We build inspection equipment for makers of printing screens, photomasks and glass panels. Their work has outgrown bench instruments, so we need a gantry measuring microscope: a motorised microscope with a camera on a bridge over a table.

1. Volume is 12 a year, at a build cost of no more than 45,000 euros each.
2. It takes flat work up to 800 x 750 mm, 80 mm high and 80 kg. Every point of the work's top must be reached and focused, and the focus must also get down to the table's own surface.
3. Customers' fixtures screw into 1/4-20 holes on a 25.4 mm grid. The table is wiped with alcohol, and spills must not get inside it.
4. Positions are read to 0.5 micrometre or finer on three axes. After warm-up the same edge must repeat within 10 micrometres, with presses running on the same floor.
5. It crosses 800 mm in 7 s or less.
6. It uses reflected light and the customers' sets of five objectives, 5x to 100x: thread M25 x 0.75, parfocal length 60 mm, for a 200 mm tube lens. Operators also look in by eye, at 50x to 1000x, and change power without tools. The camera has a C-mount.
7. The room is at 15 to 25 °C and has 230 V mains and dry air at 6 bar.
8. Everything but the computer stays within a cell of 2.4 x 2.0 m in every position. The table's top is 700 to 860 mm above the floor, to suit loading trolleys. The floor allows 500 kg without work.
9. If power fails or someone presses a stop, the head must not sink. A stop is in reach both at the eyepieces and at the console.
10. Our shop mills, turns, welds, cuts and folds sheet, paints and assembles. Regular suppliers do castings, forgings, mouldings in plastic and rubber, extrusions, grinding, wire erosion, heat treatment, printed parts, optics and circuit boards.

---

**Loads that travel**

1. I estimate 15 kg for the focusing head, 15 kg for its carriage and column, and 48 kg for the bridge. So 78 kg moves front to back. The table with its rails is about 184 kg, which makes 262 kg above the isolators and 342 kg with the work. Over the full stroke the bridge shifts 78 x 914 / 1112 = 64 kg between the front and rear legs. The table must stay level through that.

**What moves: the bridge or the work**

2. The bridge moves and the work stands still. Under a fixed bridge, a table 950 mm deep that travels 750 mm would sweep 1.7 m, about as much floor as a moving bridge needs, and its drive would see a load that changes by 80 kg.
3. Both long axes travel 914 mm. The optical axis hangs 224 mm in front of the bridge's middle, so the last 57 mm of Y lies beyond the table's front edge. That leaves 857 mm over the table.

**A flat table under 500 kg**

4. Granite of 1524 x 1220 mm weighs 540 kg even at 100 mm thick, so it is out. I bond two 4 mm steel skins to a grid of 0.8 mm strips at 50.8 mm pitch, 59 mm thick in all. The skins weigh about 113 kg.
5. The top skin is stainless steel, for the alcohol. A PVC sheet under it has a blind channel below each row of holes, so spills stop there. The price is only 4 mm of thread, about three turns, in each hole.

**Presses on the same floor**

6. The table floats on four air pistons. Springs soft enough for 3 Hz would sag 28 mm, and 32 kg more on a pair that carries 171 kg would sink it another 5 mm. Air can be topped up instead.
7. The effective diameter is 62 mm, midway between the 56 piston and the 68 bore. The mean pressure is 342 x 9.81 / (4 x 3019 mm²) = 0.28 MPa, or 2.8 bar. The rest of the 5.5 bar setting is for the corner under the carriage.
8. There are three levelling valves, because three points set a plane and a fourth would fight them. The rear isolators share one.
9. The isolators sit inside the 100 mm square legs. This leaves 11 mm between stand and table, and puts the top at 780 mm with room for the drive box below.

**One side drives, the other follows**

10. The left side has two profile rails, a ball screw and the scale. A second screw would need a second motor, scale and matching control, which the cost aim doesn't allow.
11. The right side runs on a 12.7 mm shaft with open bushings. The aluminium bridge spans 1321 mm and changes about 0.08 mm against the steel table over 5 K. A 1.5 mm web above the bushings bends to take that up; a second stiff rail would be forced sideways.
12. The price is yaw. The guide blocks are 140 mm apart, and the head can stand 1145 mm from them. One micrometre of sideways give between the blocks becomes eight at the head. Mapping the axes takes out only the part that repeats; the rest must be worked out from the blocks' stiffness and the right side's drag before release.

**Speed and position from separate parts**

13. X and Y use the same stage: a 16 x 10 ball screw and a 3 N m stepper. At 15 turns a second it runs at 150 mm/s. A third of the holding torque gives 1 x 2π x 0.9 / 0.010 = 565 N, enough for 7 m/s² on 78 kg before friction and the inertia of motor and screw. Linear motors would be quicker, but lose on cost.
14. One motor step is 10 / 200 = 0.05 mm, far too coarse to measure with. Each axis therefore has its own 0.1 micrometre scale.

**A head that cannot drop**

15. Z moves 152 mm between stops, on crossed rollers and a 12 x 4 screw. The head's weight turns that screw with 15 x 9.81 x 0.004 / 2π = 0.09 N m. A spring-applied brake holds 0.5 N m.
16. The lower stop is a locked steel screw. On it, the longest objectives clear the bare table by 1.5 mm.

**Five objectives, two viewers, one lamp**

17. A turret with a dish 116 mm across holds all five objectives. In a sliding row, barrels up to 33 mm wide would need 4 x 33 = 132 mm of travel.
18. A sliding prism sends all the light either to the eyes or to the camera. Each gets a bright picture, but not both at once.
19. The 50 W lamp stands in its own ribbed house. A tube of glass-filled PPS, an insulator, is the only solid bridge to the head, apart from the lamp's lead.

**Making twelve a year**

- Patterns and moulds would be shared by too few pieces, so the column, stage bases and optical housings are milled from 6061 plate or block. Inside corners get cutter radii, and the long stages' bearing seats are cut in one holding with their dowel holes.
- The stand is sawn steel tube, welded into two side frames. Its front and rear rails are bolted and pinned, so that it comes apart.
- Bellows brackets, cable troughs and the drive box are laser-cut and folded.
- The bridge's two beams are stock slotted extrusion, cut to length.
- Lens rings, spindles and most isolator parts are turned. The turret's races are nitrided 42CrMo4.
- Bought: motors, screws, rails, roller ways, scales, bellows, diaphragms, brake, optics, camera, monitor, drag chains, power supplies and drives.

**Order of assembly**

1. Weld the side frames; bolt and pin the cross rails; fit the air panel and valves.
2. Drop the isolators into the legs. Hang the drive box, wired on the bench, and fit the console shelf.
3. Lower the bonded table on.
4. Build the Y stage in place, then set the passive shaft parallel to it.
5. Fit the bridge, then the X stage, then the column on its tray.
6. Screw on the optical head with its turret, then the viewing tube with its camera, and set the Z stop.
7. Lay the cables, close their clamps and the drive box, float the table and map the axes.

**Check against the brief**

- Cost: not costed; the parts list must be priced for 12 a year against the 45,000 euros before release. Bought rails and steppers, one stage design used twice and no moulds serve it.
- Work area: met, 914 x 857 mm over the table between the bumpers, for work of 800 x 750 mm.
- Work height: met for 80 mm. The lowest screw end behind the bridge is 98 mm above the table. Between the limit sensors, focus runs from 2 mm below the table's top to 148 mm above it.
- Work of 80 kg: to be tested at the most loaded corner; the mean pressure is 2.8 of the 5.5 bar set.
- Hole grid: met, 58 x 46 holes, 1/4-20 at 25.4 mm. Spills: closed channels under every row; the sealing is to be tested.
- Reading: met, 0.1 micrometre on all three axes, where 0.5 is asked.
- Repeating within 10 micrometres: not met when the room's temperature wanders. At the far right, 1 K moves the head 0.08 / 5 x 1145 / 1321 = 0.014 mm against the table. Temperature sensors on the bridge and the table must correct the positions, and the error that is left is to be tested. The model that follows doesn't have these sensors yet, and can't be released until it does. Yaw and the lamp's warmth are the other risks; I expect about 3 micrometres of drift while warming up. A fast Y stroke may use 2 of the 3 mm of float. The repeat with presses running isn't shown: we must ask the buyer for the floor's vibration, work out the head's shake against the table from it, and test that.
- 800 mm in 7 s: 800 / 150 = 5.3 s plus ramps; to be tested.
- Objectives, 50x to 1000x by eye with 10x eyepieces, and C-mount: met, with M25 x 0.75 ports, 60 mm parfocal length, a 200 mm tube lens and a turret turned by hand.
- Room: the web covers the 5 K each way; accuracy at the extremes is to be tested with the sensors' correction. Supplies: met, 230 V, and air regulated to 5.5 bar.
- Cell: met, 2.10 x 1.73 m at the ends of travel, of 2.4 x 2.0 m.
- Table height: met, 780 mm, give or take 3 mm of float, within 700 to 860 mm.
- Mass: met by estimate, 410 to 430 kg of the 500 allowed.
- Holding the head: met, five times its torque.
- Stops: met, on the column beside the eyepieces, on the console shelf and on the movable jog box.

design.py (build123d, millimetres) builds the pieces and their assembly, and ends with product, the parts list, where each made piece names the folder of its shop programs. Part 1 of 13:

FILE: design.py
"""Gantry measuring microscope on an air-isolated breadboard."""

import math
from functools import cache

from build123d import *
from build123d.topology import SkipClean


UP, DOWN, RIGHT, LEFT, BACK, FRONT = (0, 0, 1), (0, 0, -1), (1, 0, 0), (-1, 0, 0), (0, 1, 0), (0, -1, 0)
CUT = Mode.SUBTRACT


def about(half, middle=0):
    return (middle - half, middle + half)


def widened(limits, by):
    return (limits[0] - by, limits[1] + by)


def row(first, pitch, count):
    return tuple(first + k * pitch for k in range(count))


def spread(pitch, count):
    return row(-pitch * (count - 1) / 2, pitch, count)


def grid(xs, ys, zs):
    """Every point with one of these x, y and z."""
    xs, ys, zs = (v if isinstance(v, tuple) else (v,) for v in (xs, ys, zs))
    return [(x, y, z) for x in xs for y in ys for z in zs]


def circle(d, count, z, start=0, x=0, y=0):
    return [(x + d / 2 * math.cos(a), y + d / 2 * math.sin(a), z) for a in map(math.radians, row(start, 360 / count, count))]


# ---- Fasteners
QUARTER, QUARTER_PITCH = 6.35, 1.27  # 1/4-20 UNC
PITCH = {2: 0.4, 3: 0.5, 4: 0.7, 5: 0.8, 6: 1, 8: 1.25, 12: 1.75, QUARTER: QUARTER_PITCH}
CLEAR = {3: 3.4, 4: 4.5, 5: 5.5, 6: 6.6, QUARTER: 7, 8: 9}
TAP_DRILL, POINT = {3: 2.5, 4: 3.3, 5: 4.2, 6: 5, 8: 6.8, 12: 10.2}, math.tan(math.radians(31)) / 2  # a drill's point, in diameters
COUNTERBORE = {3: 6.5, 4: 8, 5: 10, 6: 11, QUARTER: 11}
CAP_HEAD = {3: (5.5, 2.5), 4: (7, 3), 5: (8.5, 4), 6: (10, 5), QUARTER: (9.5, 4.76), 8: (13, 6)}  # diameter, key
BUTTON_HEAD = {3: (5.7, 1.65, 2), 4: (7.6, 2.2, 2.5), 5: (9.5, 2.75, 3), QUARTER: (11.1, 3.35, 3.97)}  # diameter, height, key
THIN_NUT = {4: (7, 2.2), 12: (18, 6)}  # across flats, height
CIRCLIP = {8: (7.6, 0.8, 1.5, 3.2), 10: (9.6, 1, 1.8, 3.3)}  # DIN 471: groove, thickness, width, lugs
CLINCH_HOLE, STANDOFF_D = 5.4, 4.2  # the shanks of a self-clinching nut M4 and standoff M3
DOWEL_D, DOWEL_L, DOWEL_TIGHT, DOWEL_FREE, DOWEL_SLOT, LEAD_IN = 5, 16, 4.98, 5.02, 3, 0.8

# ---- Stand
STAND_X, STAND_Y, STAND_LOW, STAND_TOP = 757, 606, 18, 710
LEG, RAIL_H, TUBE_R = 100, 50, 8
TUBE_WALL, RAIL_WALL = 4, 6  # the top rails are tapped up to M6
LEG_X, LEG_Y, INNER_X = STAND_X - LEG / 2, STAND_Y - LEG / 2, STAND_X - LEG
RAIL_LOW, RAIL_Z = STAND_TOP - RAIL_H, STAND_TOP - RAIL_H / 2
SIDE_RAIL_L, CROSS_RAIL_L = 2 * (STAND_Y - LEG), 2 * (INNER_X - 3)
LEG_VENTS = (-20, 6)
CLEAT_L, CLEAT_T, CLEAT_FLANGE, CLEAT_HOLES, CLEAT_PINS = 160, 6, 40, about(60), about(38)  # channel 50 x 40 x 6
NUT_BAR_T, NUT_BAR_H, SPRING_PIN_D, SPRING_PIN_L = 10, 30, 8, 16
CLEAT_X = INNER_X - CLEAT_L / 2
SOCKET_W, SOCKET_D, SOCKET_H, SOCKET_Z, SOCKET_WALL, SOCKET_R = 50, 30, 76, 596, 3, 4
FOOT_PLATE_T, FOOT_STUD = 10, (10, 60)
LEG_L = STAND_TOP - STAND_LOW - FOOT_PLATE_T
RESTRAINT_YS, RESTRAINT_D, RESTRAINT_PLAY, RESTRAINT_FLANGE, POST_D, POST_THREAD = about(420), 14, 4, 4, 25, 20
RESTRAINT_LOW = RAIL_LOW - RESTRAINT_PLAY - RESTRAINT_FLANGE

# ---- Air panel and levelling valves
PANEL_X, PANEL_W, PANEL_T, PANEL_LOW, PANEL_BACK = -620, 67, 1.5, 411, -535
TOOTH_PITCH, TOOTH_RISE, TOOTH_DEPTH = 82, 60, 30
PANEL_LINE = [p for z in row(PANEL_LOW, TOOTH_PITCH, 3) for p in ((-STAND_Y, z), (TOOTH_DEPTH - STAND_Y, z + TOOTH_RISE))]
PANEL_FACES = [Plane((0, TOOTH_DEPTH / 2 - STAND_Y, z + TOOTH_RISE / 2), RIGHT, (0, -TOOTH_RISE, TOOTH_DEPTH)).offset(PANEL_T / 2) for z in row(PANEL_LOW, TOOTH_PITCH, 3)]
PANEL_SCREW_X, PANEL_SCREW_Y = 22, -567
CHEEK_Y, CHEEK_ZS, UNION_D, UNION_FLATS, UNION_OUT, UNION_IN, UNION_NUT = -566, (484, 636), 10, 13, 7, 17, 3
GAUGE_D, GAUGE_STEM, REGULATOR_NECK, REGULATOR_PORTS, AIR_TUBE = 40, 36, 30, (about(10), 20, -24), 4
MANIFOLD_D, MANIFOLD_PITCH, MANIFOLD_SCREWS, SUPPLY_X, SHARE_X = 24, 12, about(38), -450, 130
VALVE_W, VALVE_D, VALVE_H, VALVE_Y, FITTING_L = 44, 25, 44, -380, 17
VALVE_SCREW_X, VALVE_PORTS, VALVE_BORE, VALVE_FLOOR = 15, (-4, 9), 6, -VALVE_H / 2
VALVE_SPRING, VALVE_SPRING_FREE, VALVE_SPRING_D, VALVE_WIRE = 14, 22, 5.5, 0.5
VALVE_CAP_T, VALVE_CAP_SCREWS, VALVE_NUT_Z, VALVE_DROP = 2, about(9.5), 30.5, 4  # with the table landed, the spool can still go down 3.5
VALVE_Z = RAIL_Z - VALVE_DROP
SPOOL_D, SPOOL_WAIST, SPOOL_SHOULDER, SPOOL_TOP = VALVE_BORE - 0.01, (VALVE_PORTS[0] + 1, VALVE_PORTS[1] + 4), 18.5, 37.5
METER_L, FILL_TAPER, VENT_TAPER = 3, 1 / 10, 1 / 5  # the cones beside the spool's land meter the air in step with the table's error
CLIP_Z, CLIP_PITCH, CLIP_OUT = RAIL_Z + 3, 6, 7

# ---- Isolator, from the top of its leg
FLOAT, FLOAT_GAP = 3, 11
CHAMBER_D, CHAMBER_BORE, CHAMBER_WAIST, CHAMBER_TOP, CHAMBER_LOW = 88, 68, 80, -27, -130
CHAMBER_FLOOR, CLAMP_T, CLAMP_LOW, CLAMP_CIRCLE = CHAMBER_LOW + 3, 3, -20, 81
SUMP_D, SUMP_TOP = 42, -46  # below the stop disc the chamber is narrow: it holds a third as much air as the damping can
CLAMP_SPIGOT, SEAM_RELIEF = 89.6, 80  # enters the tightest tube of EN 10219, 90.4 inside, and clears its seam
RUBBER_T, BEAD_H, BEAD_SQUEEZE, GROOVE_W, RIM_BEAD, HUB_BEAD = 0.5, 1.7, 0.3, 2, 72, 45  # the beads' grooves, by their middle diameters
LID_SEAL, LID_GROOVE = (70, 1.5), (71.2, 1.15)  # O-ring: bore and cord; its groove: middle diameter and depth
PISTON_D, PISTON_R, PISTON_LOW, PISTON_CIRCLE, STOP_DISC_LOW = 56, 1, -24, 36, -35
WELL_D, WELL_BORE, WELL_TOP, WELL_LOW, THRUST_Z, CENTRING_Z = 22, 16, -7, -95, -98, -85
WELL_END, WELL_END_L, WELL_CONE, WELL_PLAY = 20, 9, 3, 0.1  # M20 x 1: the O-rings pass over it, and climb a cone to their lands
WELL_THREAD, RELIEF, SEAL_GROOVE, SEAL_W, THRUST_D, THRUST_T = 8, 2, 25.2, 2.7, 14, 3  # O-ring 22 x 2
CAP_D, CAP_FLATS, CAP_FLATS_TOP, CAP_ZS, CAP_SEAL_Z = 30, 24, WELL_LOW - 2, (THRUST_Z - 7, WELL_LOW + 18), WELL_LOW + 13
SUPPORT_ROD_D, ROD_SHOULDER, LOAD_PLATE_T = 12, 2, 5
PIVOT_D, PIVOT_L, PIVOT_OUT, PIVOT_CROWN = 6, 8, 2, 15
AIR_PORT_Z, AIR_PORT_FACE, DAMPING_L, CAN_BORE, CAN_FLOOR = -100, (18, 1), 90, 74, 4
ORIFICE, RESTRICTOR = 1, 0.6  # the one damps the bounce; the other, at the inlet, passes what the gantry needs at full speed, and no more
CLAMP_SCREWS, CLAMP_TURN, CLAMP_SINK, PISTON_SCREWS = 6, 15, 9, 3

# ---- Breadboard: table holes 1/4-20 at 25.4
TABLE_W, TABLE_D, TABLE_TOP, SKIN_T = 1524, 1220, 780, 4
TABLE_LOW = STAND_TOP + FLOAT_GAP
GRID, GRID_COLUMNS, GRID_ROWS = 25.4, 58, 46
WALL_INSET, WALL_T = 3, 3
WALL_H = TABLE_TOP - TABLE_LOW - 2 * SKIN_T
CORE_W, CORE_D = TABLE_W - 2 * (WALL_INSET + WALL_T), TABLE_D - 2 * (WALL_INSET + WALL_T)
SEAL_T, SEAL_CHANNEL, SEAL_FLOOR, SEAL_GAP_L, CORE_T, CORE_PITCH = 8, 10, 2, 1482, 0.8, 2 * GRID
SEAL_LOW, SEAL_RUNG, CORE_XS, CORE_YS = WALL_H - SEAL_T, GRID - SEAL_CHANNEL, spread(CORE_PITCH, 30), spread(CORE_PITCH, 23)
BADGE_X, BADGE_W, BADGE_H, BADGE_T = -588, 124, 25, 1

# ---- Long stage, used for X and Y: x along it, motor at -x, from the middle of its underside
TRAVEL, BASE_L, STAGE_W, STAGE_H = 914, 1180, 152, 78
BASE_FLOOR, RAIL_SEAT, BASE_H, END_T, END_H = 12, 14, 17, 20, 58
BASE_END, STAGE_END = BASE_L / 2, BASE_L / 2 + END_T
BASE_SCREWS = (spread(210, 6), about(43))
END_SCREWS = ((-70, -40, 40, 70), 7)
BASE_DOWELS, END_DOWELS, CARRIAGE_DOWELS = (about(560), 0), (about(55), END_SCREWS[1]), (about(38), -50)
RAIL_L, RAIL_W, RAIL_Y, RAIL_HOLES = 1170, 15, 57, spread(60, 20)  # profile rail 15
BLOCK_X, BLOCK_L, BLOCK_H, BLOCK_HOLES, BLOCK_NIPPLE = 70, 61.4, 28, about(13), 22.5
CARRIAGE_L, CARRIAGE_LOW, CHANNEL_W, CHANNEL_TOP = 218, RAIL_SEAT + BLOCK_H, 52, 56
BLOCK_SCREWS = (tuple(x + d for x in about(BLOCK_X) for d in BLOCK_HOLES), tuple(y + d for y in about(RAIL_Y) for d in BLOCK_HOLES))
BLOCK_SINK, NUT_SINK, LEDGE_T, END_SINK = 20, 10, 10, 5.5
RAIL_TOP, RAIL_SINK, UNIT_SINK = 15, 5.3, 4  # UNIT_SINK: the counterbores of supports, ways and read heads
NUT_FLANGE, FREE_FLANGE, LOCK_NUT_H, FREE_BEARING_W, Z_BEARING_W, COUPLING_GAP, Z_COUPLING_GAP = 10, 7, 8, 8, 7, 8, 11
BRIDGE_TAPS, TRAY_TAPS = (about(20), about(60)), (about(88), about(20))
SCREW_Z, SCREW_D, SCREW_LEAD, SCREW_L, DRIVE_END = 34, 16, 10, 1195, 48  # ball screw 16 x 10
NUT_D, NUT_CIRCLE, NUT_BRACKET_L, NUT_SCREWS = 28, 38, 40, (about(10), about(20))
SUPPORT_SEAT, SUPPORT_FLANGE, SUPPORT_INNER, JOURNAL_L = 19, 10, 31, 41  # FK10 and FK12 supports
FIXED_PILOT, FIXED_CIRCLE, SMALL_PILOT, SMALL_CIRCLE = 36, 44, 34, 42  # FK12; FK10 and FF12
MOTOR_SQUARE, MOTOR_HOLES, MOTOR_PILOT, MOTOR_FLANGE = 56.4, about(47.14 / 2), 38.1, 5  # NEMA 23
STAGE_MOTOR_L, Z_MOTOR_L = 135, 74
MOUNT_L, MOUNT_W, MOUNT_FLANGE, MOUNT_SCREWS = 105, 57, 12, (about(35), about(16, SCREW_Z))
MOTOR_X, MOUNT_TOP, MOUNT_WINDOW, WINDOW_DEPTH = -STAGE_END - MOUNT_L, SCREW_Z + MOUNT_W / 2, (55, 98), 17
MOUNT_DOWELS, WINDOW_H, WINDOW_COVER_T = (MOUNT_SCREWS[0], SCREW_Z), 28, 2
WINDOW_SCREWS = grid(70, -MOUNT_W / 2, about(20, SCREW_Z))
BUMPER_L, BUMPER_Z = (BASE_L - CARRIAGE_L - TRAVEL) / 2, 50
SCALE_X, SCALE_Y, SCALE_L, READ_SCREWS, READ_TOP, READ_H = 88, 33, TRAVEL + 60, about(12), 30, 15.5
READ_ARM_T, READ_LEG_T, READ_LEG_ZS, READ_LEG_HOLE = 7, 4, (47, 56), 3.8
GUARD_Y, GUARD_W, GUARD_T, NIPPLE_REACH = 26, 12, 1.5, 70  # angle 12 x 12 x 1.5
LIMIT_X, LIMIT_SCREWS, VANE_SCREWS, VANE_W, VANE_T = TRAVEL / 2 + 8, about(9), (about(5), -11), 20, 1.5
LIMIT_SOCKET, LIMIT_DUCT_Y, LIMIT_DUCT = (-55, 32), -25, (830, 7, 6)  # the sensors' wires lie in a duct, and end at a socket in the end plate
MOTOR_SOCKET = Plane((27.5, 0, 20 - STAGE_MOTOR_L), UP, RIGHT)
LOCK_T, LOCK_W, LOCK_SPAN, LOCK_Z, LOCK_THREAD = 4, 16, 44, BASE_H / 2, 9.5
LOCK_PARKED, LOCK_UPRIGHT = grid((0, LOCK_SPAN), -STAGE_W / 2, LOCK_Z), grid(0, -STAGE_W / 2, LOCK_Z + LOCK_SPAN)
RUNNER_T, RUNNER_H, RUNNER_GAP, RUNNER_Z, RUNNER_SCREWS = 4, 20, LOCK_T + 1, LOCK_Z + LOCK_SPAN, about(STAGE_END - END_T / 2)
BELLOWS_W, BELLOWS_LOW, BELLOWS_TOP, BELLOWS_END, BELLOWS_R = 204, 24, 75, 788, 13
FOLDS, FOLD_DEPTH, FABRIC, CUFF, CUFF_SCREWS, END_FRAME_T = 68, 11, 1, 14, about(43), 2
HEM_BACK = 16  # the hems end short of the end frame
HUMP, HUMP_FROM, HUMP_TO = 28, 500, 710  # the bellows rise over the motor
STRIP_Z, STRIP_T, BRACKET_T, BRACKET_W, BRACKET_SCREWS = 66, 2, 2, 104, about(20)
IDLE_BRACKET_X, MOTOR_BRACKET_X = BASE_END + END_T / 2, -MOTOR_X - 22

# ---- Y axis and bridge
PLATE_T, SINK = 12, 6.5
Y_STAGE_X, Y_STAGE_Y, BRIDGE_Y = -25.5 * GRID, 14, 229
DECK = TABLE_TOP + PLATE_T
Y_PLATE_W, Y_PLATE_SCREWS = 218, (Y_STAGE_X + 4 * GRID, row(-20.5 * GRID, 6 * GRID, 8))
Y_PLATE_SUNK = (Y_STAGE_X - 3 * GRID, Y_PLATE_SCREWS[1])
PASSIVE_X, PASSIVE_ENDS, PASSIVE_BAR, PASSIVE_JACKS = 673, (-570, 558), (638, 727), about(7)
PASSIVE_SCREWS = (27.5 * GRID, (-19.5 * GRID, *row(-14.5 * GRID, 7 * GRID, 6)))
SHAFT_D, SHAFT_RISE, SUPPORT_W, SUPPORT_FOOT = 12.7, 29, 38, 5
SUPPORT_SCREWS, SHAFT_SCREWS = (about(13), row(-520, 4 * GRID, 11)), row(-545, 6 * GRID, 8)
BUSHING_L, BUSHING_TOP, BUSHING_YS, BUSHING_SCREWS = 70, 20, about(50), (about(12), about(22))
RISER_SCREWS, RISER_TAPS = (BUSHING_SCREWS[0], tuple(y + d for y in BUSHING_YS for d in BUSHING_SCREWS[1])), (about(10), about(12))
RISER_GRIP, RISER_HEAD, RISER_WEB, SHAFT_SINK = 8, 10, 1.5, 8
ADAPTER_T, ADAPTER_W, ADAPTER_NUTS = 10, 188, about(86)
BEAM_LOW = DECK + STAGE_H + ADAPTER_T
RISER_H = BEAM_LOW - PLATE_T - (DECK + SHAFT_RISE + BUSHING_TOP)
BEAM_L, BEAM_W, BEAM_H, BEAM_Y, CAP_T = 1518, 76, 38, 71, 3
SLOT_W, SLOT_LIP, SLOT_DEPTH = 8.2, 4.5, 12.2  # slot 8
BRIDGE_W, OUTER_SLOTS = 2 * BEAM_Y + BEAM_W, about(BEAM_Y + BEAM_W / 4)
ALL_SLOTS, PASSIVE_NUTS = (*OUTER_SLOTS, *about(BEAM_Y - BEAM_W / 4)), about(27)

# ---- X axis and tray
X_STAGE_X, HEAD_X = 40, 10
X_DECK, X_PLATE_NUTS = BEAM_LOW + BEAM_H + PLATE_T, spread(228, 6)
TRAY_LOW = X_DECK + STAGE_H
TRAY_TOP, TRAY_XS, TRAY_YS, RIM = TRAY_LOW + PLATE_T, (-CARRIAGE_L / 2, 172), (122, 428), 12  # at the left, where the bellows rise, it ends with the carriage
SIDE_RIM_L, SIDE_RIM_Y, REAR_RIM_L, RIM_SCREWS, RIM_SINK = 272, 286, 233, spread(100, 3), 6
TRAY_PORT, TRAY_PORT_R, EDGING_T, CUFF_KEY_D = ((-66, -14), (300, 392)), 12, 1.5, 9  # cables go down to the chain here
TRAY_EDGE_TAPS = about(57.5, 317.5)  # for accessories, in the right edge
SADDLE_AT, SADDLE_L, SADDLE_EYE = (4, 385), 28, 10
Z_LEADS_Y, TIE_Z = 288, 1500  # the encoder's lead and the motor's are tied together here

# ---- Z axis: x from the head's middle
Z_RANGE = (-55, 97)  # at the lower limit the focus lies 2 under the table's top; on the steel stop screw the objectives clear it by 1.5
COLUMN_W, COLUMN_FRONT, COLUMN_BACK, COLUMN_TOP, COLUMN_COVER_T = 100, 137, 243, 1478, 2
COLUMN_ROOM, COLUMN_WALL = 40, COLUMN_FRONT + 12
STOP_SCREWS, STOP_W, STOP_TRAVEL = about(24), 68, 5
COLUMN_SCREWS, COVER_SCREWS = (about(36), (155, 225)), (about(45), row(1050, 135, 4))
COLUMN_DOWELS, COLUMN_FOOT, COLUMN_ROOF, COLUMN_CHAMFER, WAY_RELIEF, WAY_RIB = (0, (150, 230)), 20, 10, 2, 3, 3
COLUMN_STOP = Plane((-COLUMN_W / 2, 169, 1090), UP, LEFT)  # a second stop button rides beside the eyepieces
COLUMN_STOP_SCREWS = [COLUMN_STOP.from_local_coords((u, 0, COLUMN_ROOM - COLUMN_W / 2)) for u in STOP_SCREWS]
Z_SCREW_Y, Z_SCREW_D, Z_SCREW_LEAD, Z_SHOULDER, Z_SCREW_L = 191, 12, 4, 1390, 220  # ball screw 12 x 4
Z_SHELF, Z_NUT_D, Z_NUT_CIRCLE, Z_BUMPER_L, Z_BUMPER_Y = Z_SHOULDER + 2, 24, 32, 7, 160
Z_ARM_H, Z_ARM_W, Z_ARM_FACE = 30, 14, 174
Z_ARM_LOW = Z_SHELF - Z_BUMPER_L - Z_RANGE[1] - Z_ARM_H
Z_ARM_MID = Z_ARM_LOW + Z_ARM_H / 2
Z_ARM_SCREWS, Z_LIMIT_X, Z_LIMITS = about(8, Z_ARM_MID), 28, (Z_ARM_MID + Z_RANGE[0] - 6, Z_ARM_MID + Z_RANGE[1] + 6)
Z_VANE_W, Z_VANE_SCREWS = 14, about(3.5)  # its sensors are set to trip 1 short of the stops
Z_BLOCK_TOP, Z_STOP = Z_SHOULDER - Z_SCREW_L, Z_ARM_LOW + Z_RANGE[0] - Z_BUMPER_L
Z_BLOCK_LOW, Z_SEAT, BRAKE_CIRCLE, BRAKE_L = Z_BLOCK_TOP - 16, Z_SHOULDER + SUPPORT_SEAT, 40, 25
Z_BLOCK_SCREWS, Z_BLOCK_DOWELS, Z_BLOCK_ROWS = about(28), about(16), (Z_BLOCK_TOP + 13, Z_SEAT + 13)
BRAKE_HUB_Z, BRAKE_HUB_L, BRAKE_BORE, KEY_W, KEY_FLOOR = Z_BLOCK_LOW - 7, 8, 6, 2, 1.8  # DIN 6885 A 2 x 2 x 8
Z_BLOCK_STEP, Z_BEARING_SEAT = 20, 21.99
COLUMN_SOCKET, STOP_SOCKET = Plane((-COLUMN_W / 2, 224, 1068), BACK, LEFT), Plane((15, STOP_W / 2, 15), RIGHT, BACK)
COVER_TIES = {"motor leads": (0, (1400,)), "z motor": (12, (1205, 1125)), "z encoder": (-12, (1205, 1125)), "camera": (-31, (1145,))}  # x and heights
INLINE_Z = 1290  # the motor's leads are plugged to their chain cables behind the column
SLIDE_FRONT, SLIDE_FLOOR, SLIDE_BACK, SLIDE_ZS, SLIDE_CHAMFER = 117, 125, 135, (1137, 1427), 1.5
WAY_X, WAY_W, WAY_H, WAY_VEE = 24.5, 12, 11, 3  # crossed-roller ways, size 4
WAY_Y, WAY_HOLE, WAY_OUTER = (SLIDE_FLOOR + COLUMN_FRONT) / 2, 8, WAY_X + 0.5 + WAY_W
HEAD_PLATE_FRONT, HEAD_PLATE_ZS = 101, (968, 1377)
HEAD_PLATE_XS, HEAD_PLATE_ROWS = about(33), row(1361, -GRID, 10)
HEAD_PLATE_USED = HEAD_PLATE_ROWS[:6]
HEAD_PLATE_SINK, HEAD_SINK, Z_ARM_SINK, SPARE_XS = 6, 8, 4.5, about(16)
HEAD_PLATE_DOWELS, PRELOAD_Y = (0, (1215, 1345)), SLIDE_FLOOR + WAY_H / 2
WAY_L, WAY_Z, WAY_HOLES, CAGE_L = SLIDE_ZS[1] - SLIDE_ZS[0], sum(SLIDE_ZS) / 2, spread(3 * GRID, 4), 180
WAY_SCREWS = tuple(WAY_Z + z for z in WAY_HOLES)
WAY_INNER, WAY_KEY_D, WAY_KEYS, WAY_END_SCREW = WAY_X - 0.5 - WAY_W, 7, about(3 * GRID, WAY_Z), (8, 2)
Z_SCALE_YS, Z_SCALE_ZS, Z_SCALE_T, Z_SCALE_SCREWS = (150, 178), (1161, 1441), 16, (166, (1169, 1433))
Z_READ_YS, Z_READ_ZS, Z_READ_SCREWS = (121, 149), (1264, 1344), (128, (1275, 1333))
Z_SCANNER = about(12, (sum(Z_SCALE_ZS) - sum(Z_RANGE)) / 2)  # at mid-stroke it reads the scale's middle

# ---- Optical head: x and y from the optical axis
HEAD_Y, LIGHT_Z = 5, 997
BODY_XS, BODY_YS, BODY_LOW, BODY_TOP, BODY_CHAMFER, FLOOR_T = (-53, 247), (-52, 48), 972, 1027, 1, 4
ROOM_YS, ROOM_TOP, END_WALL, PARTITION, PASSAGE = (-45, 36), 1017, 14, 20, 26
FLOOR_LOW, FLOOR_SCREWS = BODY_LOW - FLOOR_T, ((-44, 100, 236), (-48.5, 42))
HEAD_SCREWS, HEAD_DOWELS, PLATE_DOWEL_Z = (about(30), (984, 1012)), (about(40), 998), 992
IRIS_XS, IRIS_SWING, IRIS_LEVER, IRIS_KNOB, LEVER_THREAD = (121, 162), 18, (13, 58), (54, 62), 5
IRIS_SLOT, IRIS_RECESS, IRIS_GATE = (5, 20), 2, (3.4, 18.9)  # behind its slot, a narrow gate guides and stops each lever
LENS_XS, LENS_D, WIDE_LENS_D, LENS_EDGE, GLASS_INDEX = (58, 231), 25, 30, 4, 1.52
# Koehler light: collector and relay image the filament in the aperture iris. The field lens has the field iris at its focus,
# and images the aperture iris 9 inside the objective. The camera lens reduces the tube lens's image to 0.8 on the sensor.
FOCUS = {"collector": 40, "relay": 65, "field": 65, "tube": 200, "camera": 400}
DOUBLET, CROWN_EDGE, COLLECTOR_ROOM = (0.62, -0.44, -1.27), 1.5, 7  # an achromat's three radii in focal lengths, from its crown glass to its flint
CELL_DEPTH, CELL_THREAD, CELL_PITCH, CELL_RELIEF, LENS_RING_H, LENS_LAND, KEY_SLOT = 8, 4.2, 0.5, 0.9, 3, 1.5, (1.5, 1)
PLUNGER_D, PLUNGER_L, PLUNGER_BALL, PLUNGER_STROKE, DIMPLE = 4, 6, 3, 0.7, 2.5
PLUNGER_SEAT, PIN_D, PIN_L, PIN_SEAT = PLUNGER_D - 0.02, 3, 10, 2.98
CARRIER_T, CARRIER_SCREWS, IRIS_RING, IRIS_SPIGOT, IRIS_PLAY = 12, about(19), 4.5, 8, 0.04
CARRIER_XS = (*LENS_XS, IRIS_XS[1] - IRIS_RING)  # their faces toward the lamp
CARRIER_PINS, FLOOR_PINS, BENCH_PIN_L, PIN_FREE = about(11), ((10, 210), FLOOR_SCREWS[1][1]), 8, 3.02
PIN_DEPTH = BENCH_PIN_L - FLOOR_T + 1
FIELD_XS, FIELD_YS, FIELD_ZS = (IRIS_XS[0] + IRIS_RING, IRIS_XS[0] + IRIS_RING + 10), (-38, 27.5), (974, 1014)  # the field iris's rocker
FIELD_X, FORK_W, FORK_YS, FORK_FLOOR, FORK_SCREWS = sum(FIELD_XS) / 2, 16, (18, 35.5), 29.5, (about(4.5), 32.5)
ROCKER_PIN_Y, ROCKER_SLOT, CENTRING_GAP, CENTRING_TURNS = 23, 2, 2, (1.5, 2)  # the screws move the field iris 0.75 across and 0.6 up or down
ROCKER_SPRING, ROCKER_SPRING_FREE, ROCKER_SPRING_D, ROCKER_WIRE, ROCKER_SPRING_Z = 14, 19, 5.5, 0.7, 1008
BEAM_D, MIRROR_BEAM, MIRROR, MIRROR_PULL, ANALYSER_SINK = 22, 20, (36, 48, 1), 23, 2.5
MIRROR_XS, MIRROR_LEG, MIRROR_ZS, MIRROR_HIP = (-31, 16), (-25, -15), (BODY_LOW + 0.5, ROOM_TOP - 1), 990
MIRROR_YS, MIRROR_Z = (ROOM_YS[0] + MIRROR_PULL, ROOM_YS[1]), LIGHT_Z + MIRROR[2]
MIRROR_GUIDES, GUIDE_D, GUIDE_ENDS, GUIDE_BUSH = ((-25, 1001), (-20, 992)), 4, (-47, 49), (7, 8)
GUIDE_SEAT, BUSH_SEAT = GUIDE_D + 0.1, GUIDE_BUSH[0] - 0.02
MIRROR_LEVER, MIRROR_ROD, MIRROR_KNOB, MIRROR_THREAD = (sum(MIRROR_LEG) / 2, 978), (15, 70), (63, 77), 8
MIRROR_CLICK = (MIRROR_LEVER[0], 22, BODY_LOW + 0.04)
POLARISER_X, POLARISER_T, POLARISER_TOP, POLARISER_PULL = 70, 10, 1009, 23
GRIP_T, GRIP_L, GRIP_CHAMFER, GRIP_GROOVE, GRIP_GROOVE_AT = 13, 18, 1, 8, (9.5, BODY_YS[0] - 10)
POLARISER_PIN, POLARISER_CLICK, FILTER_CLICK = (POLARISER_PULL - (PASSAGE - PIN_D) / 2, 979), -23, -35
THUMB_SCREW, THUMB_STUD = (132, BODY_YS[0], 978), FIELD_YS[0] - BODY_YS[0] + CENTRING_GAP
FLOOR_KNOB, KNOB_STUD, KNOB_NECK = (THUMB_SCREW[0], -16), FIELD_ZS[0] - FLOOR_LOW + CENTRING_GAP, 16
ADAPTER_END, ADAPTER_HALF, ADAPTER_LOW, ADAPTER_SINK = 299, 48, 956, 20
FLUTE_W, ADAPTER_FLUTES, ADAPTER_FLUTE_DEPTH, ADAPTER_FLUTE_ENDS = 3, (6, 6), 2.5, (967.5, 1017.5)
FILTER_X, FILTER_W, FILTER_H, FILTER_END, FILTER_D = 272, 20, 32, 16, 20
ADAPTER_SCREWS, COLLECTOR_D, COLLECTOR_THREAD, COLLECTOR_END = ((-30, 1019.5), (30, 980)), 40, 36, 319
LAMP_XS, LAMP_W, LAMP_ZS, LAMP_WALL, LID_RISE = (304, 392), 94, (954, 1058), 6, 12
LAMP_X, LID_EDGE, LID_SEAT, LID_VENT, LID_VENTS = sum(LAMP_XS) / 2, 4, 2, 5, (spread(7.5, 10), spread(7.5, 9))
LAMP_INLETS, LAMP_SOCKET_FOOT = ((about(20, LAMP_X), spread(11, 4)), (about(31, LAMP_X), spread(11, 3))), 4
LAMP_FLUTES, LAMP_FLUTE_DEPTH, LAMP_LABEL, LABEL_FLUTES, LAMP_PANEL = (5.5, 13), 2, (1026.5, 1047.5), (1, 11), 0.6
LID_SCREWS, LAMP_KNOB_X, LAMP_KNOB_Z = (about(38, LAMP_X), about(40)), LAMP_X - 2.75, 975
LAMP_FACE_SCREWS, LAMP_SPOT_FACE = grid(about(4.5 * LAMP_FLUTES[0], LAMP_KNOB_X), LAMP_FLUTE_DEPTH - LAMP_W / 2, 977), 9
SOCKET_SCREWS, LAMP_SOCKET_D, LAMP_TERMINAL_Z, LAMP_PINS = about(13), 18, 7, about(6.35 / 2)  # G6.35
BULB_L, BULB_PIN_L, FILAMENT = 44, 7.5, 30  # from the ends of its pins
LAMP_SOCKET_H = LIGHT_Z - LAMP_ZS[0] - LAMP_WALL - FILAMENT + BULB_PIN_L
SHIELD_D, SHIELD_H, SHIELD_WALL, SHIELD_FLOOR, SHIELD_WINDOW, SHIELD_POST = 52, 74, 1.5, 2, 24, (6, 3.2, 8)
SHIELD_LOW = LAMP_ZS[0] + LAMP_WALL + LAMP_SOCKET_FOOT + SHIELD_POST[2]
LAMP_LEAD_X, LAMP_LEAD_Y = (144, 175, 318), -28  # the lead enters the back, leaves the floor, enters the lamphouse
LEAD_D, LEAD_HOLE = 6, 9
ELBOW_Z, ELBOW_OUT, ELBOW_UP, ELBOW_COLLAR, ELBOW_THREAD = 1010, 14, 24, 6, 8
BOSS_D, BOSS_LOW, BOSS_CIRCLE = 80, 945, 63
BOSS_PINS, BENCH_PINS = circle(BOSS_CIRCLE, 2, FLOOR_LOW, 45), grid(*FLOOR_PINS, FLOOR_LOW) + grid(tuple(x - CARRIER_T / 2 for x in CARRIER_XS), CARRIER_PINS, FLOOR_LOW)
DOVETAIL_D, DOVETAIL_H, DOVETAIL_TAPER, DOVETAIL_ANGLE, DOVETAIL_LOCK = 50, 10, 8.5, 20, 5
RING_ANGLE, SOCKET_PLAY, ENTRY_D, ENTRY_SHIFT = 14, 0.04, 50.2, 2.5  # a ring dovetail goes in off the axis, and its screw pushes it under the socket's lip
DOVETAIL_BORE, DOVETAIL_CIRCLE, DOVETAIL_SINK = 27, 37, 4
TURRET_TILT, TURRET_APEX, TURRET_SEAT, PORTS = 15, 1027, 135, 5
OBJECTIVE_THREAD, OBJECTIVE_NECK, PARFOCAL = 25, 5, 60  # M25 x 0.75
OBJECTIVES = {10: (30, 17.5), 20: (30, 4.5), 50: (33, 11), 100: (33, 4.5), 5: (30, 23.5)}  # by power, port by port: barrel, working distance
FRONT_LENS, REAR_LENS, FRONT_LENS_SINK = (12, 30), (18, 60), 2  # diameter and focal length
TURRET_R, RACE_Z, RACE_R, RACE_BALL, RACE_BALLS, DISH_TOP = 58, -112, 51, 4, 20, -102  # from the apex, along the turret's axis
STUD_D, STUD_SEAT, LIP_R, RACE_VEE, RACE_GAP = 8, -130, TURRET_R + 3, RACE_BALL / math.sqrt(2) + 0.02, 0.5
RACE_BORE, RACE_PLAY, UPPER_RACE_D, UPPER_RACE_TOP, INDEX_RING_LOW = 94, 0.04, 111, -107.5, -121
THRUST_WASHER_T, TURRET_SPRING_H = 1, 2
RACE_OILER = circle(86, 1, DISH_TOP, -40)  # a screw shuts the oil hole of the balls
DETENT_X, DETENT_Z, LEAF_T, DETENT_FOOT, DETENT_SCREWS, NOTCH_DEPTH, NOTCH_R = 38, -119, 0.8, 5, (10, 20), 1.8, 0.5
LEAF_W, LEAF_ARM, LEAF_BEND, LEAF_FREE, LEAF_EYE = 7, 27, 6, 2.5, 3.4  # free, it is bent 2.5 degrees further: 7 N on the ball in a notch
NECK_TOP, NECK_STEP, NECK_TURN, NECK_SCREWS, NECK_SINK = BOSS_LOW - TURRET_APEX, 7, 215, (about(10, -27), about(20)), 4.5
PORT_FACE, PORT_CORE, PORT_THREAD, OBJECTIVE_PITCH = (32, 1), 24.2, 8, 0.75
TUBE_W, TUBE_YS, TUBE_LOW, TUBE_SCREWS, TUBE_TAB = 104, (-52, 82), 1040, (about(44), (-42, 73)), (8, 30, 9)
TUBE_SLOPE, TUBE_FACE, TUBE_CHAMFER, TUBE_BOSS = (-8, 1081), (-47, 19), 19, (34, 1090)
SELECTOR_PULL, SELECTOR, SELECTOR_KNOB = 27, (13, 1049), (86, 106)  # the knob is pulled: all light goes to the camera
PRISM_Z, PRISM, PRISM_REACH, PRISM_SLIDE = 1079, 24, 24, (about(15), (-28, 22))
SLIDE_FLANGE, SELECTOR_CLICK, SELECTOR_ROD, SELECTOR_THREAD = 4, (-3, 18), (35, 94), 9
EYE_TILT, EYE_FACE, EYE_X, EYE_DROP, EYE_SWING = 20, 46, 32, 20, (-22, 11)
HOUSING_L, HUB_D, EYE_BORE, EYE_TUBE_L = 74, 36, 30, 38  # eyepiece bore 30
HUB_BORE, SPINDLE_D, SPINDLE_HEAD, EYE_THREAD, EYE_CORE = 32, 26, 30.6, 34, 33.2
FRICTION_RING, FRICTION_T, SHIM_T = (30.5, 26.4), 1, 0.2  # 140 N seat each hub with 2.5 N m and, greased, brake it with 0.5 N m
EYE_PIN_R, EYE_PIN_ANGLE, EYE_PIN_L, EYE_PIN_OUT, HUB_PIN_R, HUB_PIN_END, EYE_THREAD_L = 27, -25, 8, 3, 20, 21.5, 6.5
HUB_L, HUB_FLOOR, HUB_SEAT, HUB_PLUG_L, HUB_GAP, SPINDLE_THREAD, SPINDLE_PITCH = HOUSING_L / 2, 5, 8.5, 5, 0.5, 24, 0.75
EYE_PRISM, EYE_BEAM, GLASS_CHAMFER, CELL_FLOOR, SPINDLE_CORE, HUB_PRESS = 21, 21, 4.5, 2, 23.2, 0.08  # they pass the eyepieces' field of 22
EYE_LENS, EYE_LENS_Z, EYE_SCREW_Z = (24, 60), 20, EYE_TUBE_L - 9
DIOPTRE_TRAVEL, HELICOID_D, HELICOID_LEAD, HELICOID_ZS = 3.2, 28, 8, (2, 14)  # 5 dioptres each way, at 0.625 a dioptre
EYE_BEAM_Z, LEFT_SWING = HUB_SEAT + CELL_FLOOR + EYE_PRISM / 2, tuple(2 * angle for angle in EYE_SWING)
PORT_TOP, PORT_BORE, CAMERA_TUBE_D, CAMERA_TUBE_L, RING_T, RING_FLUTES = 1131, 38, 57, 45, 9, (5, 16)
NOSE_THREAD, NOSE_L, NOSE_COLLAR, NOSE_ROOM, NOSE_BORE, C_MOUNT_L, FINE_RELIEF = 42, 28, 9, 20, 21, 4, 1.3
NOSE_SEAT, NOSE_PLAY, NOSE_LOCK = 40, 0.04, 8
C_MOUNT, C_MOUNT_PITCH, IMAGE_DISTANCE, CAMERA_Z, CAMERA_L = 25.4, 0.794, 17.526, 1195, 120  # C-mount, 1 inch x 32
SENSOR = (about(6.5), about(5.5), (0, 2))  # 2/3 inch, under its cover glass
CAMERA_SOCKETS = ((-11, -6, 13, 7), (5, 5, 10, 16))
CAMERA_SUPPLY, CAMERA_DATA = (Plane((-10, 17, z), RIGHT, BACK) for z in (20, 44))  # in its back

# ---- Monitor and controls
MONITOR_AT, MONITOR_TURN, MONITOR_W, MONITOR_H, MONITOR_LOW, BEZEL = (-1029, -31), 43, 445, 360, 886, 18
SCREEN_YS, SCREEN_INSET, SCREEN_ROOM, SCREEN_BACK = (4, 6), BEZEL - 3, 2, 8
NECK_YS, NECK_TIES = (55, 85), (about(14), (850, 730))
MONITOR_VIDEO, MONITOR_MAINS = (Plane((x, 69, 1040), RIGHT, DOWN) for x in about(76))  # beside the neck
MONITOR_KEYS = row(152, 17, 4)
SHELF_XS, SHELF_YS, SHELF_T, SHELF_SCREWS = (-1215, -INNER_X), (-290, 150), 3, (about(30, -LEG_X), (-240, -70, 100))
SHELF_RIBS = about(85, SHELF_SCREWS[1][1])
STOP_AT, JOYSTICK_AT, JOG_W, JOG_D, JOG_H = (-920, -245), (-1020, -228), 124, 100, 36
DIMMER_AT, DIMMER_SWING, RESET_AT = (40, -22), 270, (40, 24)  # on the jog box
JOG_STOP_AT, JOG_STOP_D, JOG_STOP_STEM = (-41, 27), 30, 16
SWITCH_AT, SWITCH_H, SWITCH_GLAND = (-920, -105), 60, Plane((14, STOP_W / 2 + 20, 15), RIGHT, BACK)
COMB, COMB_SLOTS, COIL_R = Plane((-970, SHELF_YS[0] - SHELF_T / 2, 642), RIGHT, FRONT), row(9, 8, 8), 58  # the jog box's lead, 3 m long, hangs coiled before the shelf
JOG_LEAD_Y, CONSOLE_X = -263, -855

# ---- Cables, by kind and diameter, and what takes their plugs
MOTOR_CABLE, ENCODER_CABLE = ("4x0.5 screened chain cable", 6), ("8x0.14 screened chain cable, twisted pairs", 5)
LIMIT_CABLE, STOP_CABLE = ("4x0.14 chain cable", 4), ("4x0.25 chain cable", 4.8)
CORD_D, SWITCH_LEAD_D, JOG_LEAD_D, VIDEO_D, GRIP = 6.5, 7, 6.5, 5.5, 0.3  # a clip, pad or gland is GRIP smaller than its cable
LOOM = {  # what runs through the drag chains, each in a lane of its own: from the X chain's rear side, its outer layer and then its inner one
    "z motor": MOTOR_CABLE, "camera supply": ("2x0.25 chain cable", 4), "camera data": ("Cat6 screened chain cable", 4.5), "z scale": (f"{ENCODER_CABLE[0]}, grey", ENCODER_CABLE[1]), "column stop": STOP_CABLE, "lamp": ("4x1 chain cable", 6.5),
    "y scale": ENCODER_CABLE, "x limits": LIMIT_CABLE, "x scale": ENCODER_CABLE, "z encoder": ENCODER_CABLE, "z limits": ("6x0.14 chain cable", 4.5), "x motor": MOTOR_CABLE,
}
LANES = dict(zip(LOOM, [(u, v) for v in about(-4) for u in spread(-7.5, 6)]))  # across the loom, and above its middle
ROUND_SOCKETS = {8: (11, 8, 8, 0.5), 12: (19, 12, 16, 1.5)}  # M8 and M12: collar, height, panel thread, its pitch
FLAT_SOCKETS = {"RJ45": (12, 8, 13), "HDMI": (15, 6, 9), "C13": (25, 17, 17), "JST XH": (7.5, 5.9, 5), "IDC": (38, 6.4, 6.5)}  # width, height, depth
MAINS_PINS = ((-7, -2), (0, 2), (7, -2))  # of a C14 inlet, IEC 60320
SOCKET_TAIL, SOCKET_NUT_H, SOCKET_THREAD, SOCKET_L = 5, 3, 22, 26

SOCKET_BACK = Plane((0, 0, -SOCKET_L), RIGHT, DOWN)

# ---- What holds the cables
TIE_HOLE, TIE_SPAN, MOUNT_BASE, MOUNT_H = 4.5, 12, (19, 1.2), 4.5  # a tie goes through two holes, or through a mount
LEAD_CHANNEL_YS, LEAD_CHANNEL_LOW, LEAD_CHANNEL_EYE, LEAD_CHANNEL_SCREWS = (66, STAGE_W / 2, BELLOWS_W / 2 + 14), 31, 37, (about(9), 71)  # carries a read head's lead out under the bellows' runner
CLIP_SIZES = {"Cable clip": (6.5, 4.5), "Camera lead clip": (9.5, 10)}  # the cable, and its height over the seat
CLIP_REACH, CLIP_TAB = 9, 3.2
CAMERA_LOOP_YS, CAMERA_LOOP_ZS, CAMERA_LOOP_TOP = (118, 231), (1247, 1268), 1366  # the camera's leads arch from the head to the column, and roll with the Z stroke
CLIPS = {  # x along the cable, z out of the seat
    "tray": ("Cable clip", Plane((8, 348, TRAY_TOP), LEFT, UP)),
    "shelf": ("Cable clip", Plane((CONSOLE_X, -235, RAIL_LOW), BACK, UP)),
    **{name: ("Camera lead clip", Plane((-COLUMN_W / 2, y, z), DOWN, LEFT)) for name, y, z in zip(("head", "column"), CAMERA_LOOP_YS, CAMERA_LOOP_ZS)},
}
SHELF_TIES = {"console": (BACK, ((CONSOLE_X, -60), (CONSOLE_X, 90))), "switch": (BACK, ((-885, 40),)), "cord": (RIGHT, ((-970, 121),)), "video": (RIGHT, ((-940, 131),))}
STAND_TIES = {  # a mount's holder and seat, with x along its cable or hose
    "leg": ("Leg-2", Plane((-INNER_X, 575, 560), DOWN, RIGHT)),
    "panel tie": ("Leg-1", Plane((-INNER_X, -524, 520), UP, RIGHT)),
    "gauge tie": ("Left side rail-1", Plane((-INNER_X, -475, 690), FRONT, RIGHT)),
    "valve tie": ("Left side rail-1", Plane((-675, -410, RAIL_LOW), BACK, DOWN)),
}
BRIDGE_TIES = {"y scale": ((-600, 4), (-690, 9)), "x limits": ((-690, -13),)}  # between the beams
LOOM_PAD, LOOM_PAD_T, LOOM_SQUEEZE, LOOM_THROAT = (52, 23), 6, 1, (47, 19.5)
LOOM_CLAMP_T, LOOM_CLAMP_H, LOOM_SCREWS, LOOM_MID = 14, 26, about(31), LOOM_PAD[1] / 2
LUG_T, LUG_ENDS, LUG_TIE = 4, (-60, 110), -48  # beside its clamp a lug takes a tie for the console's cables
LEG_FACE, LUG_ZS, LOOM_LOW, HANGER_XS = STAND_Y - LEG - LUG_T, (480, 250), 128, (-315, -40)
TIE_RAIL_Y, TIE_RAIL_END, TIE_RAIL_ZS, TIE_RAIL_CLAMP, TIE_RAIL_TIES = 515, -585, (66, 480), -600, ((-638, -603), (450, 230))
SOCKET_PLATE_T, SOCKET_PLATE_END, SOCKET_PLATE_ZS = 3, -870, about(25, 380)
LEG_SOCKETS = {piece: Plane((x, 590, sum(SOCKET_PLATE_ZS) / 2), RIGHT, BACK) for piece, x in (("Network socket", -795), ("Video socket", -845))}  # for the computer

# ---- Drag chains and their troughs
CHAIN_W, CHAIN_LINK, CHAIN_PITCH, CHAIN_ROOM, X_CHAIN_R, Y_CHAIN_R = 61, 23, 31, (18, 50), 48, 63
CHAIN_BRACKET, CHAIN_EAR, CHAIN_END_T, LOOM_CLAMP_X, TOW_SCREWS = 30, 20, 6, -38, about(13)
TROUGH_T, TROUGH_H, TROUGH_DROP, CHAIN_Y, TROUGH_W, LOOM_TURN = 2, 28, 16, 42, 83, 52
X_FLOOR, Y_FLOOR, X_LANE, Y_LANE = BEAM_LOW + BEAM_H / 2 - TROUGH_DROP, RAIL_Z - TROUGH_DROP, BRIDGE_Y + BRIDGE_W / 2 + CHAIN_Y, -STAND_X - CHAIN_Y
X_CHAIN_X, Y_CHAIN_Y, RETURN_Y, RETURN_CLAMPS, TROUGH_CLAMP_Y = -55, Y_STAGE_Y + LOOM_CLAMP_X + CHAIN_PITCH, X_LANE + 2 * LOOM_TURN, (-150, -420), 420
CHAINS = {  # the fixed end, with x toward the loop; the radius; from the fixed end to the moving one
    "X": (Pos(X_CHAIN_X, X_LANE, X_FLOOR) * Rot(0, 0, 180), X_CHAIN_R, X_STAGE_X - HEAD_X + CHAIN_PITCH),
    "Y": (Pos(Y_LANE, Y_CHAIN_Y, Y_FLOOR) * Rot(0, 0, -90), Y_CHAIN_R, Y_STAGE_Y - BRIDGE_Y + CHAIN_PITCH),
}
X_TROUGH_X, X_TROUGH_SCREWS, Y_TROUGH_Y, Y_TROUGH_SCREWS = -230, spread(260, 3), -20, spread(400, 3)
TROUGHS = {  # place, length, width, screws, clamps besides that of the chain
    "X": (Pos(X_TROUGH_X, X_LANE - CHAIN_Y, X_FLOOR), 620, TROUGH_W + 2 * LOOM_TURN, X_TROUGH_SCREWS, [Pos(x, RETURN_Y, X_FLOOR) for x in RETURN_CLAMPS]),
    "Y": (Pos(-STAND_X, Y_TROUGH_Y, Y_FLOOR) * Rot(0, 0, 90), 920, TROUGH_W, Y_TROUGH_SCREWS, [Pos(Y_LANE, TROUGH_CLAMP_Y, Y_FLOOR) * Rot(0, 0, 90)]),
}
TROUGH_TIES, TROUGH_TIE_Z = (250, 360), 15  # the console's cables are tied outside the Y trough's wall, and the mains leads under its floor
LOOM_ARM_X, LOOM_ARM_T, LOOM_ARM_SCREWS = -680, 5, about(BEAM_W / 4, BEAM_Y)
ARM_SCREWS, ARM_LOW = (-82, about(15)), Y_FLOOR + 2 * Y_CHAIN_R + CHAIN_LINK + CHAIN_END_T
X_CHAIN_END = Pos(X_CHAIN_X - X_STAGE_X - CHAIN_PITCH, X_LANE, TRAY_LOW) * Rot(0, 0, 180)  # under the tray
Y_CHAIN_END = Pos(Y_LANE - Y_STAGE_X, LOOM_CLAMP_X, ARM_LOW) * Rot(0, 0, -90)  # under the chain arm
X_TOW_SCREWS, Y_TOW_SCREWS = ([(end * Pos(LOOM_CLAMP_X, y, 0)).position for y in TOW_SCREWS] for end in (X_CHAIN_END, Y_CHAIN_END))

# ---- Drive box, as seen from behind the machine: x along it, y up, z out of its back wall
BOX_W, BOX_H, BOX_D, BOX_T, BOX_X, BOX_Y, BOX_DROP = 760, 450, 116, 2, -70, 500, 5
BOX_HANGERS, BOX_COVER_SCREWS, HANGER_Z = spread(300, 3), (spread(330, 3), about(BOX_H / 2 - 10)), STAND_Y - RAIL_H / 2 - BOX_Y
GEAR_XS, GEAR_YS, GEAR_T, GEAR_POST, GEAR_SCREWS, GEAR_EARTH = about(372), (-172, 203), 2, (7.1, 4, 8), (spread(360, 3), about(164)), (215, -160)  # the mounting plate
GEAR_Z, UPPER_ROW, LOWER_ROW, DRIVE_XS = GEAR_POST[2] - BOX_T + GEAR_T, 97.5, -96, row(64, -60, 3)
COVER_SIDE, COVER_VENTS, UNIT_RIB = BOX_W / 2 + 2.5, (spread(16, 26), about(140)), 8
FAN_W, FAN_T, FAN_HUB, FAN_BLADES, FAN_SCREWS, FAN_GRILLE = 60, 15, 26, 7, about(25), spread(7, 7)
FAN_PLANE, FAN_SOCKET = Plane((COVER_SIDE, UPPER_ROW, 60), BACK, RIGHT), Plane((FAN_W / 2 + 6, 12, -FAN_T / 2), BACK, RIGHT)  # it blows across the motor supply
EARTH_STUDS, COVER_EARTH, OUTER_EARTH, RAIL_EARTH, TAG_T, TAG_END = ((225, 195), -195), (180, -60), (-110, 213), -60, 0.8, (18, 0, 2.7)
STRAP_X, TABLE_EARTH = 485, (365, 480)  # a slack strap earths the floating table
TOOTHED_T, TOOTHED_TEETH = 0.5, 8  # toothed washer DIN 6797 A 4.3, pressed flat
DIN_W, DIN_H, DIN_TOP, END_STOP_W = 35, 7.5, GEAR_Z + 7.5, 6  # top-hat rail, EN 60715
RAILS = {"Terminal rail": ((-8, UPPER_ROW), 284, spread(130, 3)), "Mains rail": ((300, LOWER_ROW), 120, about(45))}  # middle, length, screws
END_STOPS = {"Terminal rail": (-142, 128), "Mains rail": (247, 351)}
POLE_H, POLE_PITCH, POLE_ROWS, WAY_DEPTH, POLE_COLUMNS = 30, 7, spread(9, 3), 10, {"Terminal block": 2, "Wide terminal block": 4}
POLES = {  # the terminal blocks, by what they share out
    "L": ("Terminal block", "Mains rail", 304), "N": ("Terminal block", "Mains rail", 288), "PE": ("Wide terminal block", "Mains rail", 265),
    "24V": ("Wide terminal block", "Terminal rail", -78), "GND": ("Wide terminal block", "Terminal rail", -108), "ENABLE": ("Terminal block", "Terminal rail", -131),
}
DUCT_H, DUCT_WALL, DUCT_FLOOR, DUCT_PITCH, DUCT_SLOT, DUCT_BEAD, LID_SHORT, LINK_X, TOP_DUCT_Y = 60, 1.5, 3, 20, 8, 0.8, 4, -170, 187.5
DUCTS = {  # place, length, width, screws
    "Main duct": (Pos(60, 0, GEAR_Z), 600, 40, spread(270, 3)),
    "Top duct": (Pos(80, TOP_DUCT_Y, GEAR_Z) * Rot(0, 0, 180), 560, 25, about(220)),
    "Link duct": (Pos(LINK_X, UPPER_ROW, GEAR_Z) * Rot(0, 0, 90), 150, 25, about(50)),
}
# What stands on the mounting plate and its rails: length, width, height, places
BOX_UNITS = {
    "Motor supply": (215, 115, 30, [(250, UPPER_ROW, GEAR_Z)]),
    "Lamp supply": (129, 97, 30, [(160, LOWER_ROW, GEAR_Z)]),
    "Stepper drive": (34, 102, 76, grid(DRIVE_XS, LOWER_ROW, GEAR_Z)),
    "Motion controller": (100, 102, 30, [(-265, UPPER_ROW, GEAR_Z)]),
    "Field terminals": (92, 40, 30, [(-124, -75, GEAR_Z)]),
    "Contactor": (45, 58, 78, grid((57.5, 102.5), UPPER_ROW, DIN_TOP)),
    "Circuit breaker": (36, 85, 70, [(330, LOWER_ROW, DIN_TOP)]),
    "Safety relay": (45, 100, 85, [(-40.5, UPPER_ROW, DIN_TOP)]),
    "Logic supply": (53, 90, 55, [(8.5, UPPER_ROW, DIN_TOP)]),
}
BASE_THREADS = {"Motor supply": (4, grid(about(75), about(25), 0)), "Lamp supply": (3, grid(about(39), 0, 0))}  # of the supplies' standard cases
EAR_L, EAR_T, EAR_HOLES = 8, 3, {"Stepper drive": grid(0, about(55), 0), "Motion controller": grid(about(38), about(55), 0), "Field terminals": grid(-7, about(24), 0)}
RAIL_UNITS = [name for name in BOX_UNITS if name not in (*BASE_THREADS, *EAR_HOLES)]
FIELD_WAYS = {"jog": (-26, 9), "column stop": (4, 4), "shelf stop": (24, 4), "camera supply": (39, 2)}  # place and ways of each cable's plug
TERMINAL_STEP, PLUG_BODIES = 14, {3.81: (11, 6), 5.08: (15, 8)}  # a pluggable terminal's height and depth, by its pitch
TERMINALS = {  # kind, side, place along it, height, ways, pitch
    "Motor supply": {"mains": ("screw", FRONT, 30, 14, 3, 9.5), **{axis: ("screw", FRONT, x, 14, 2, 9.5) for axis, x in zip("xyz", row(-30, -20, 3))}},
    "Lamp supply": {"mains": ("screw", BACK, 40, 14, 3, 9.5), "dimmer": ("screw", BACK, -40, 14, 3, 5), "lamp": ("screw", FRONT, -25, 14, 4, 9.5)},
    "Stepper drive": {"step": ("plug", BACK, -4, 16, 4, 3.81), "enable": ("plug", BACK, -4, 34, 2, 3.81), "power": ("plug", BACK, -4, 50, 2, 5.08), "motor": ("plug", FRONT, -4, 32, 4, 5.08)},
    "Motion controller": {**{axis: ("plug", RIGHT, y, 16, 4, 3.81) for axis, y in zip("xyz", row(20, -20, 3))}, "power": ("plug", RIGHT, 40, 16, 2, 3.81)},
    "Field terminals": {name + side: (kind, way, x, 18, ways, 3.81) for name, (x, ways) in FIELD_WAYS.items() for side, kind, way in (("", "plug", FRONT), (" inside", "screw", BACK))},
    "Contactor": {"mains": ("screw", FRONT, 4, 25, 2, 9), "link": ("screw", BACK, 14, 25, 2, 8), "control": ("screw", BACK, -6, 25, 4, 5)},
    "Circuit breaker": {"line": ("screw", FRONT, 0, 25, 2, 18), "load": ("screw", BACK, 0, 25, 2, 18)},
    "Safety relay": {"inputs": ("screw", FRONT, 0, 35, 6, 5), "outputs": ("screw", BACK, 0, 35, 8, 5)},
    "Logic supply": {"mains": ("screw", FRONT, 11.5, 15, 2, 7.5), "out": ("screw", BACK, 11.5, 15, 2, 5)},
}
CONTROLLER_HEADER, CONTROLLER_NETWORK = Plane((-25, -35, 39)), Plane((-50, -20, 15), BACK, LEFT)
BOARD_L, BOARD_W, BOARD_R, BOARD_T, BOARD_AT, BOARD_SCREWS, STANDOFF_H = 160, 80, 2, 1.6, (-265, -80), (spread(50, 4), about(35)), 10
BOARD_ROW, BOARD_SUPPLY_X, BOARD_HEADER_X, BOARD_RELAY_X = BOARD_W / 2 - 14, 62, -25, 44  # its connectors
SIGNALS = ("z encoder", "z scale", "z limits", "x scale", "x limits", "y scale", "y limits", "joystick")
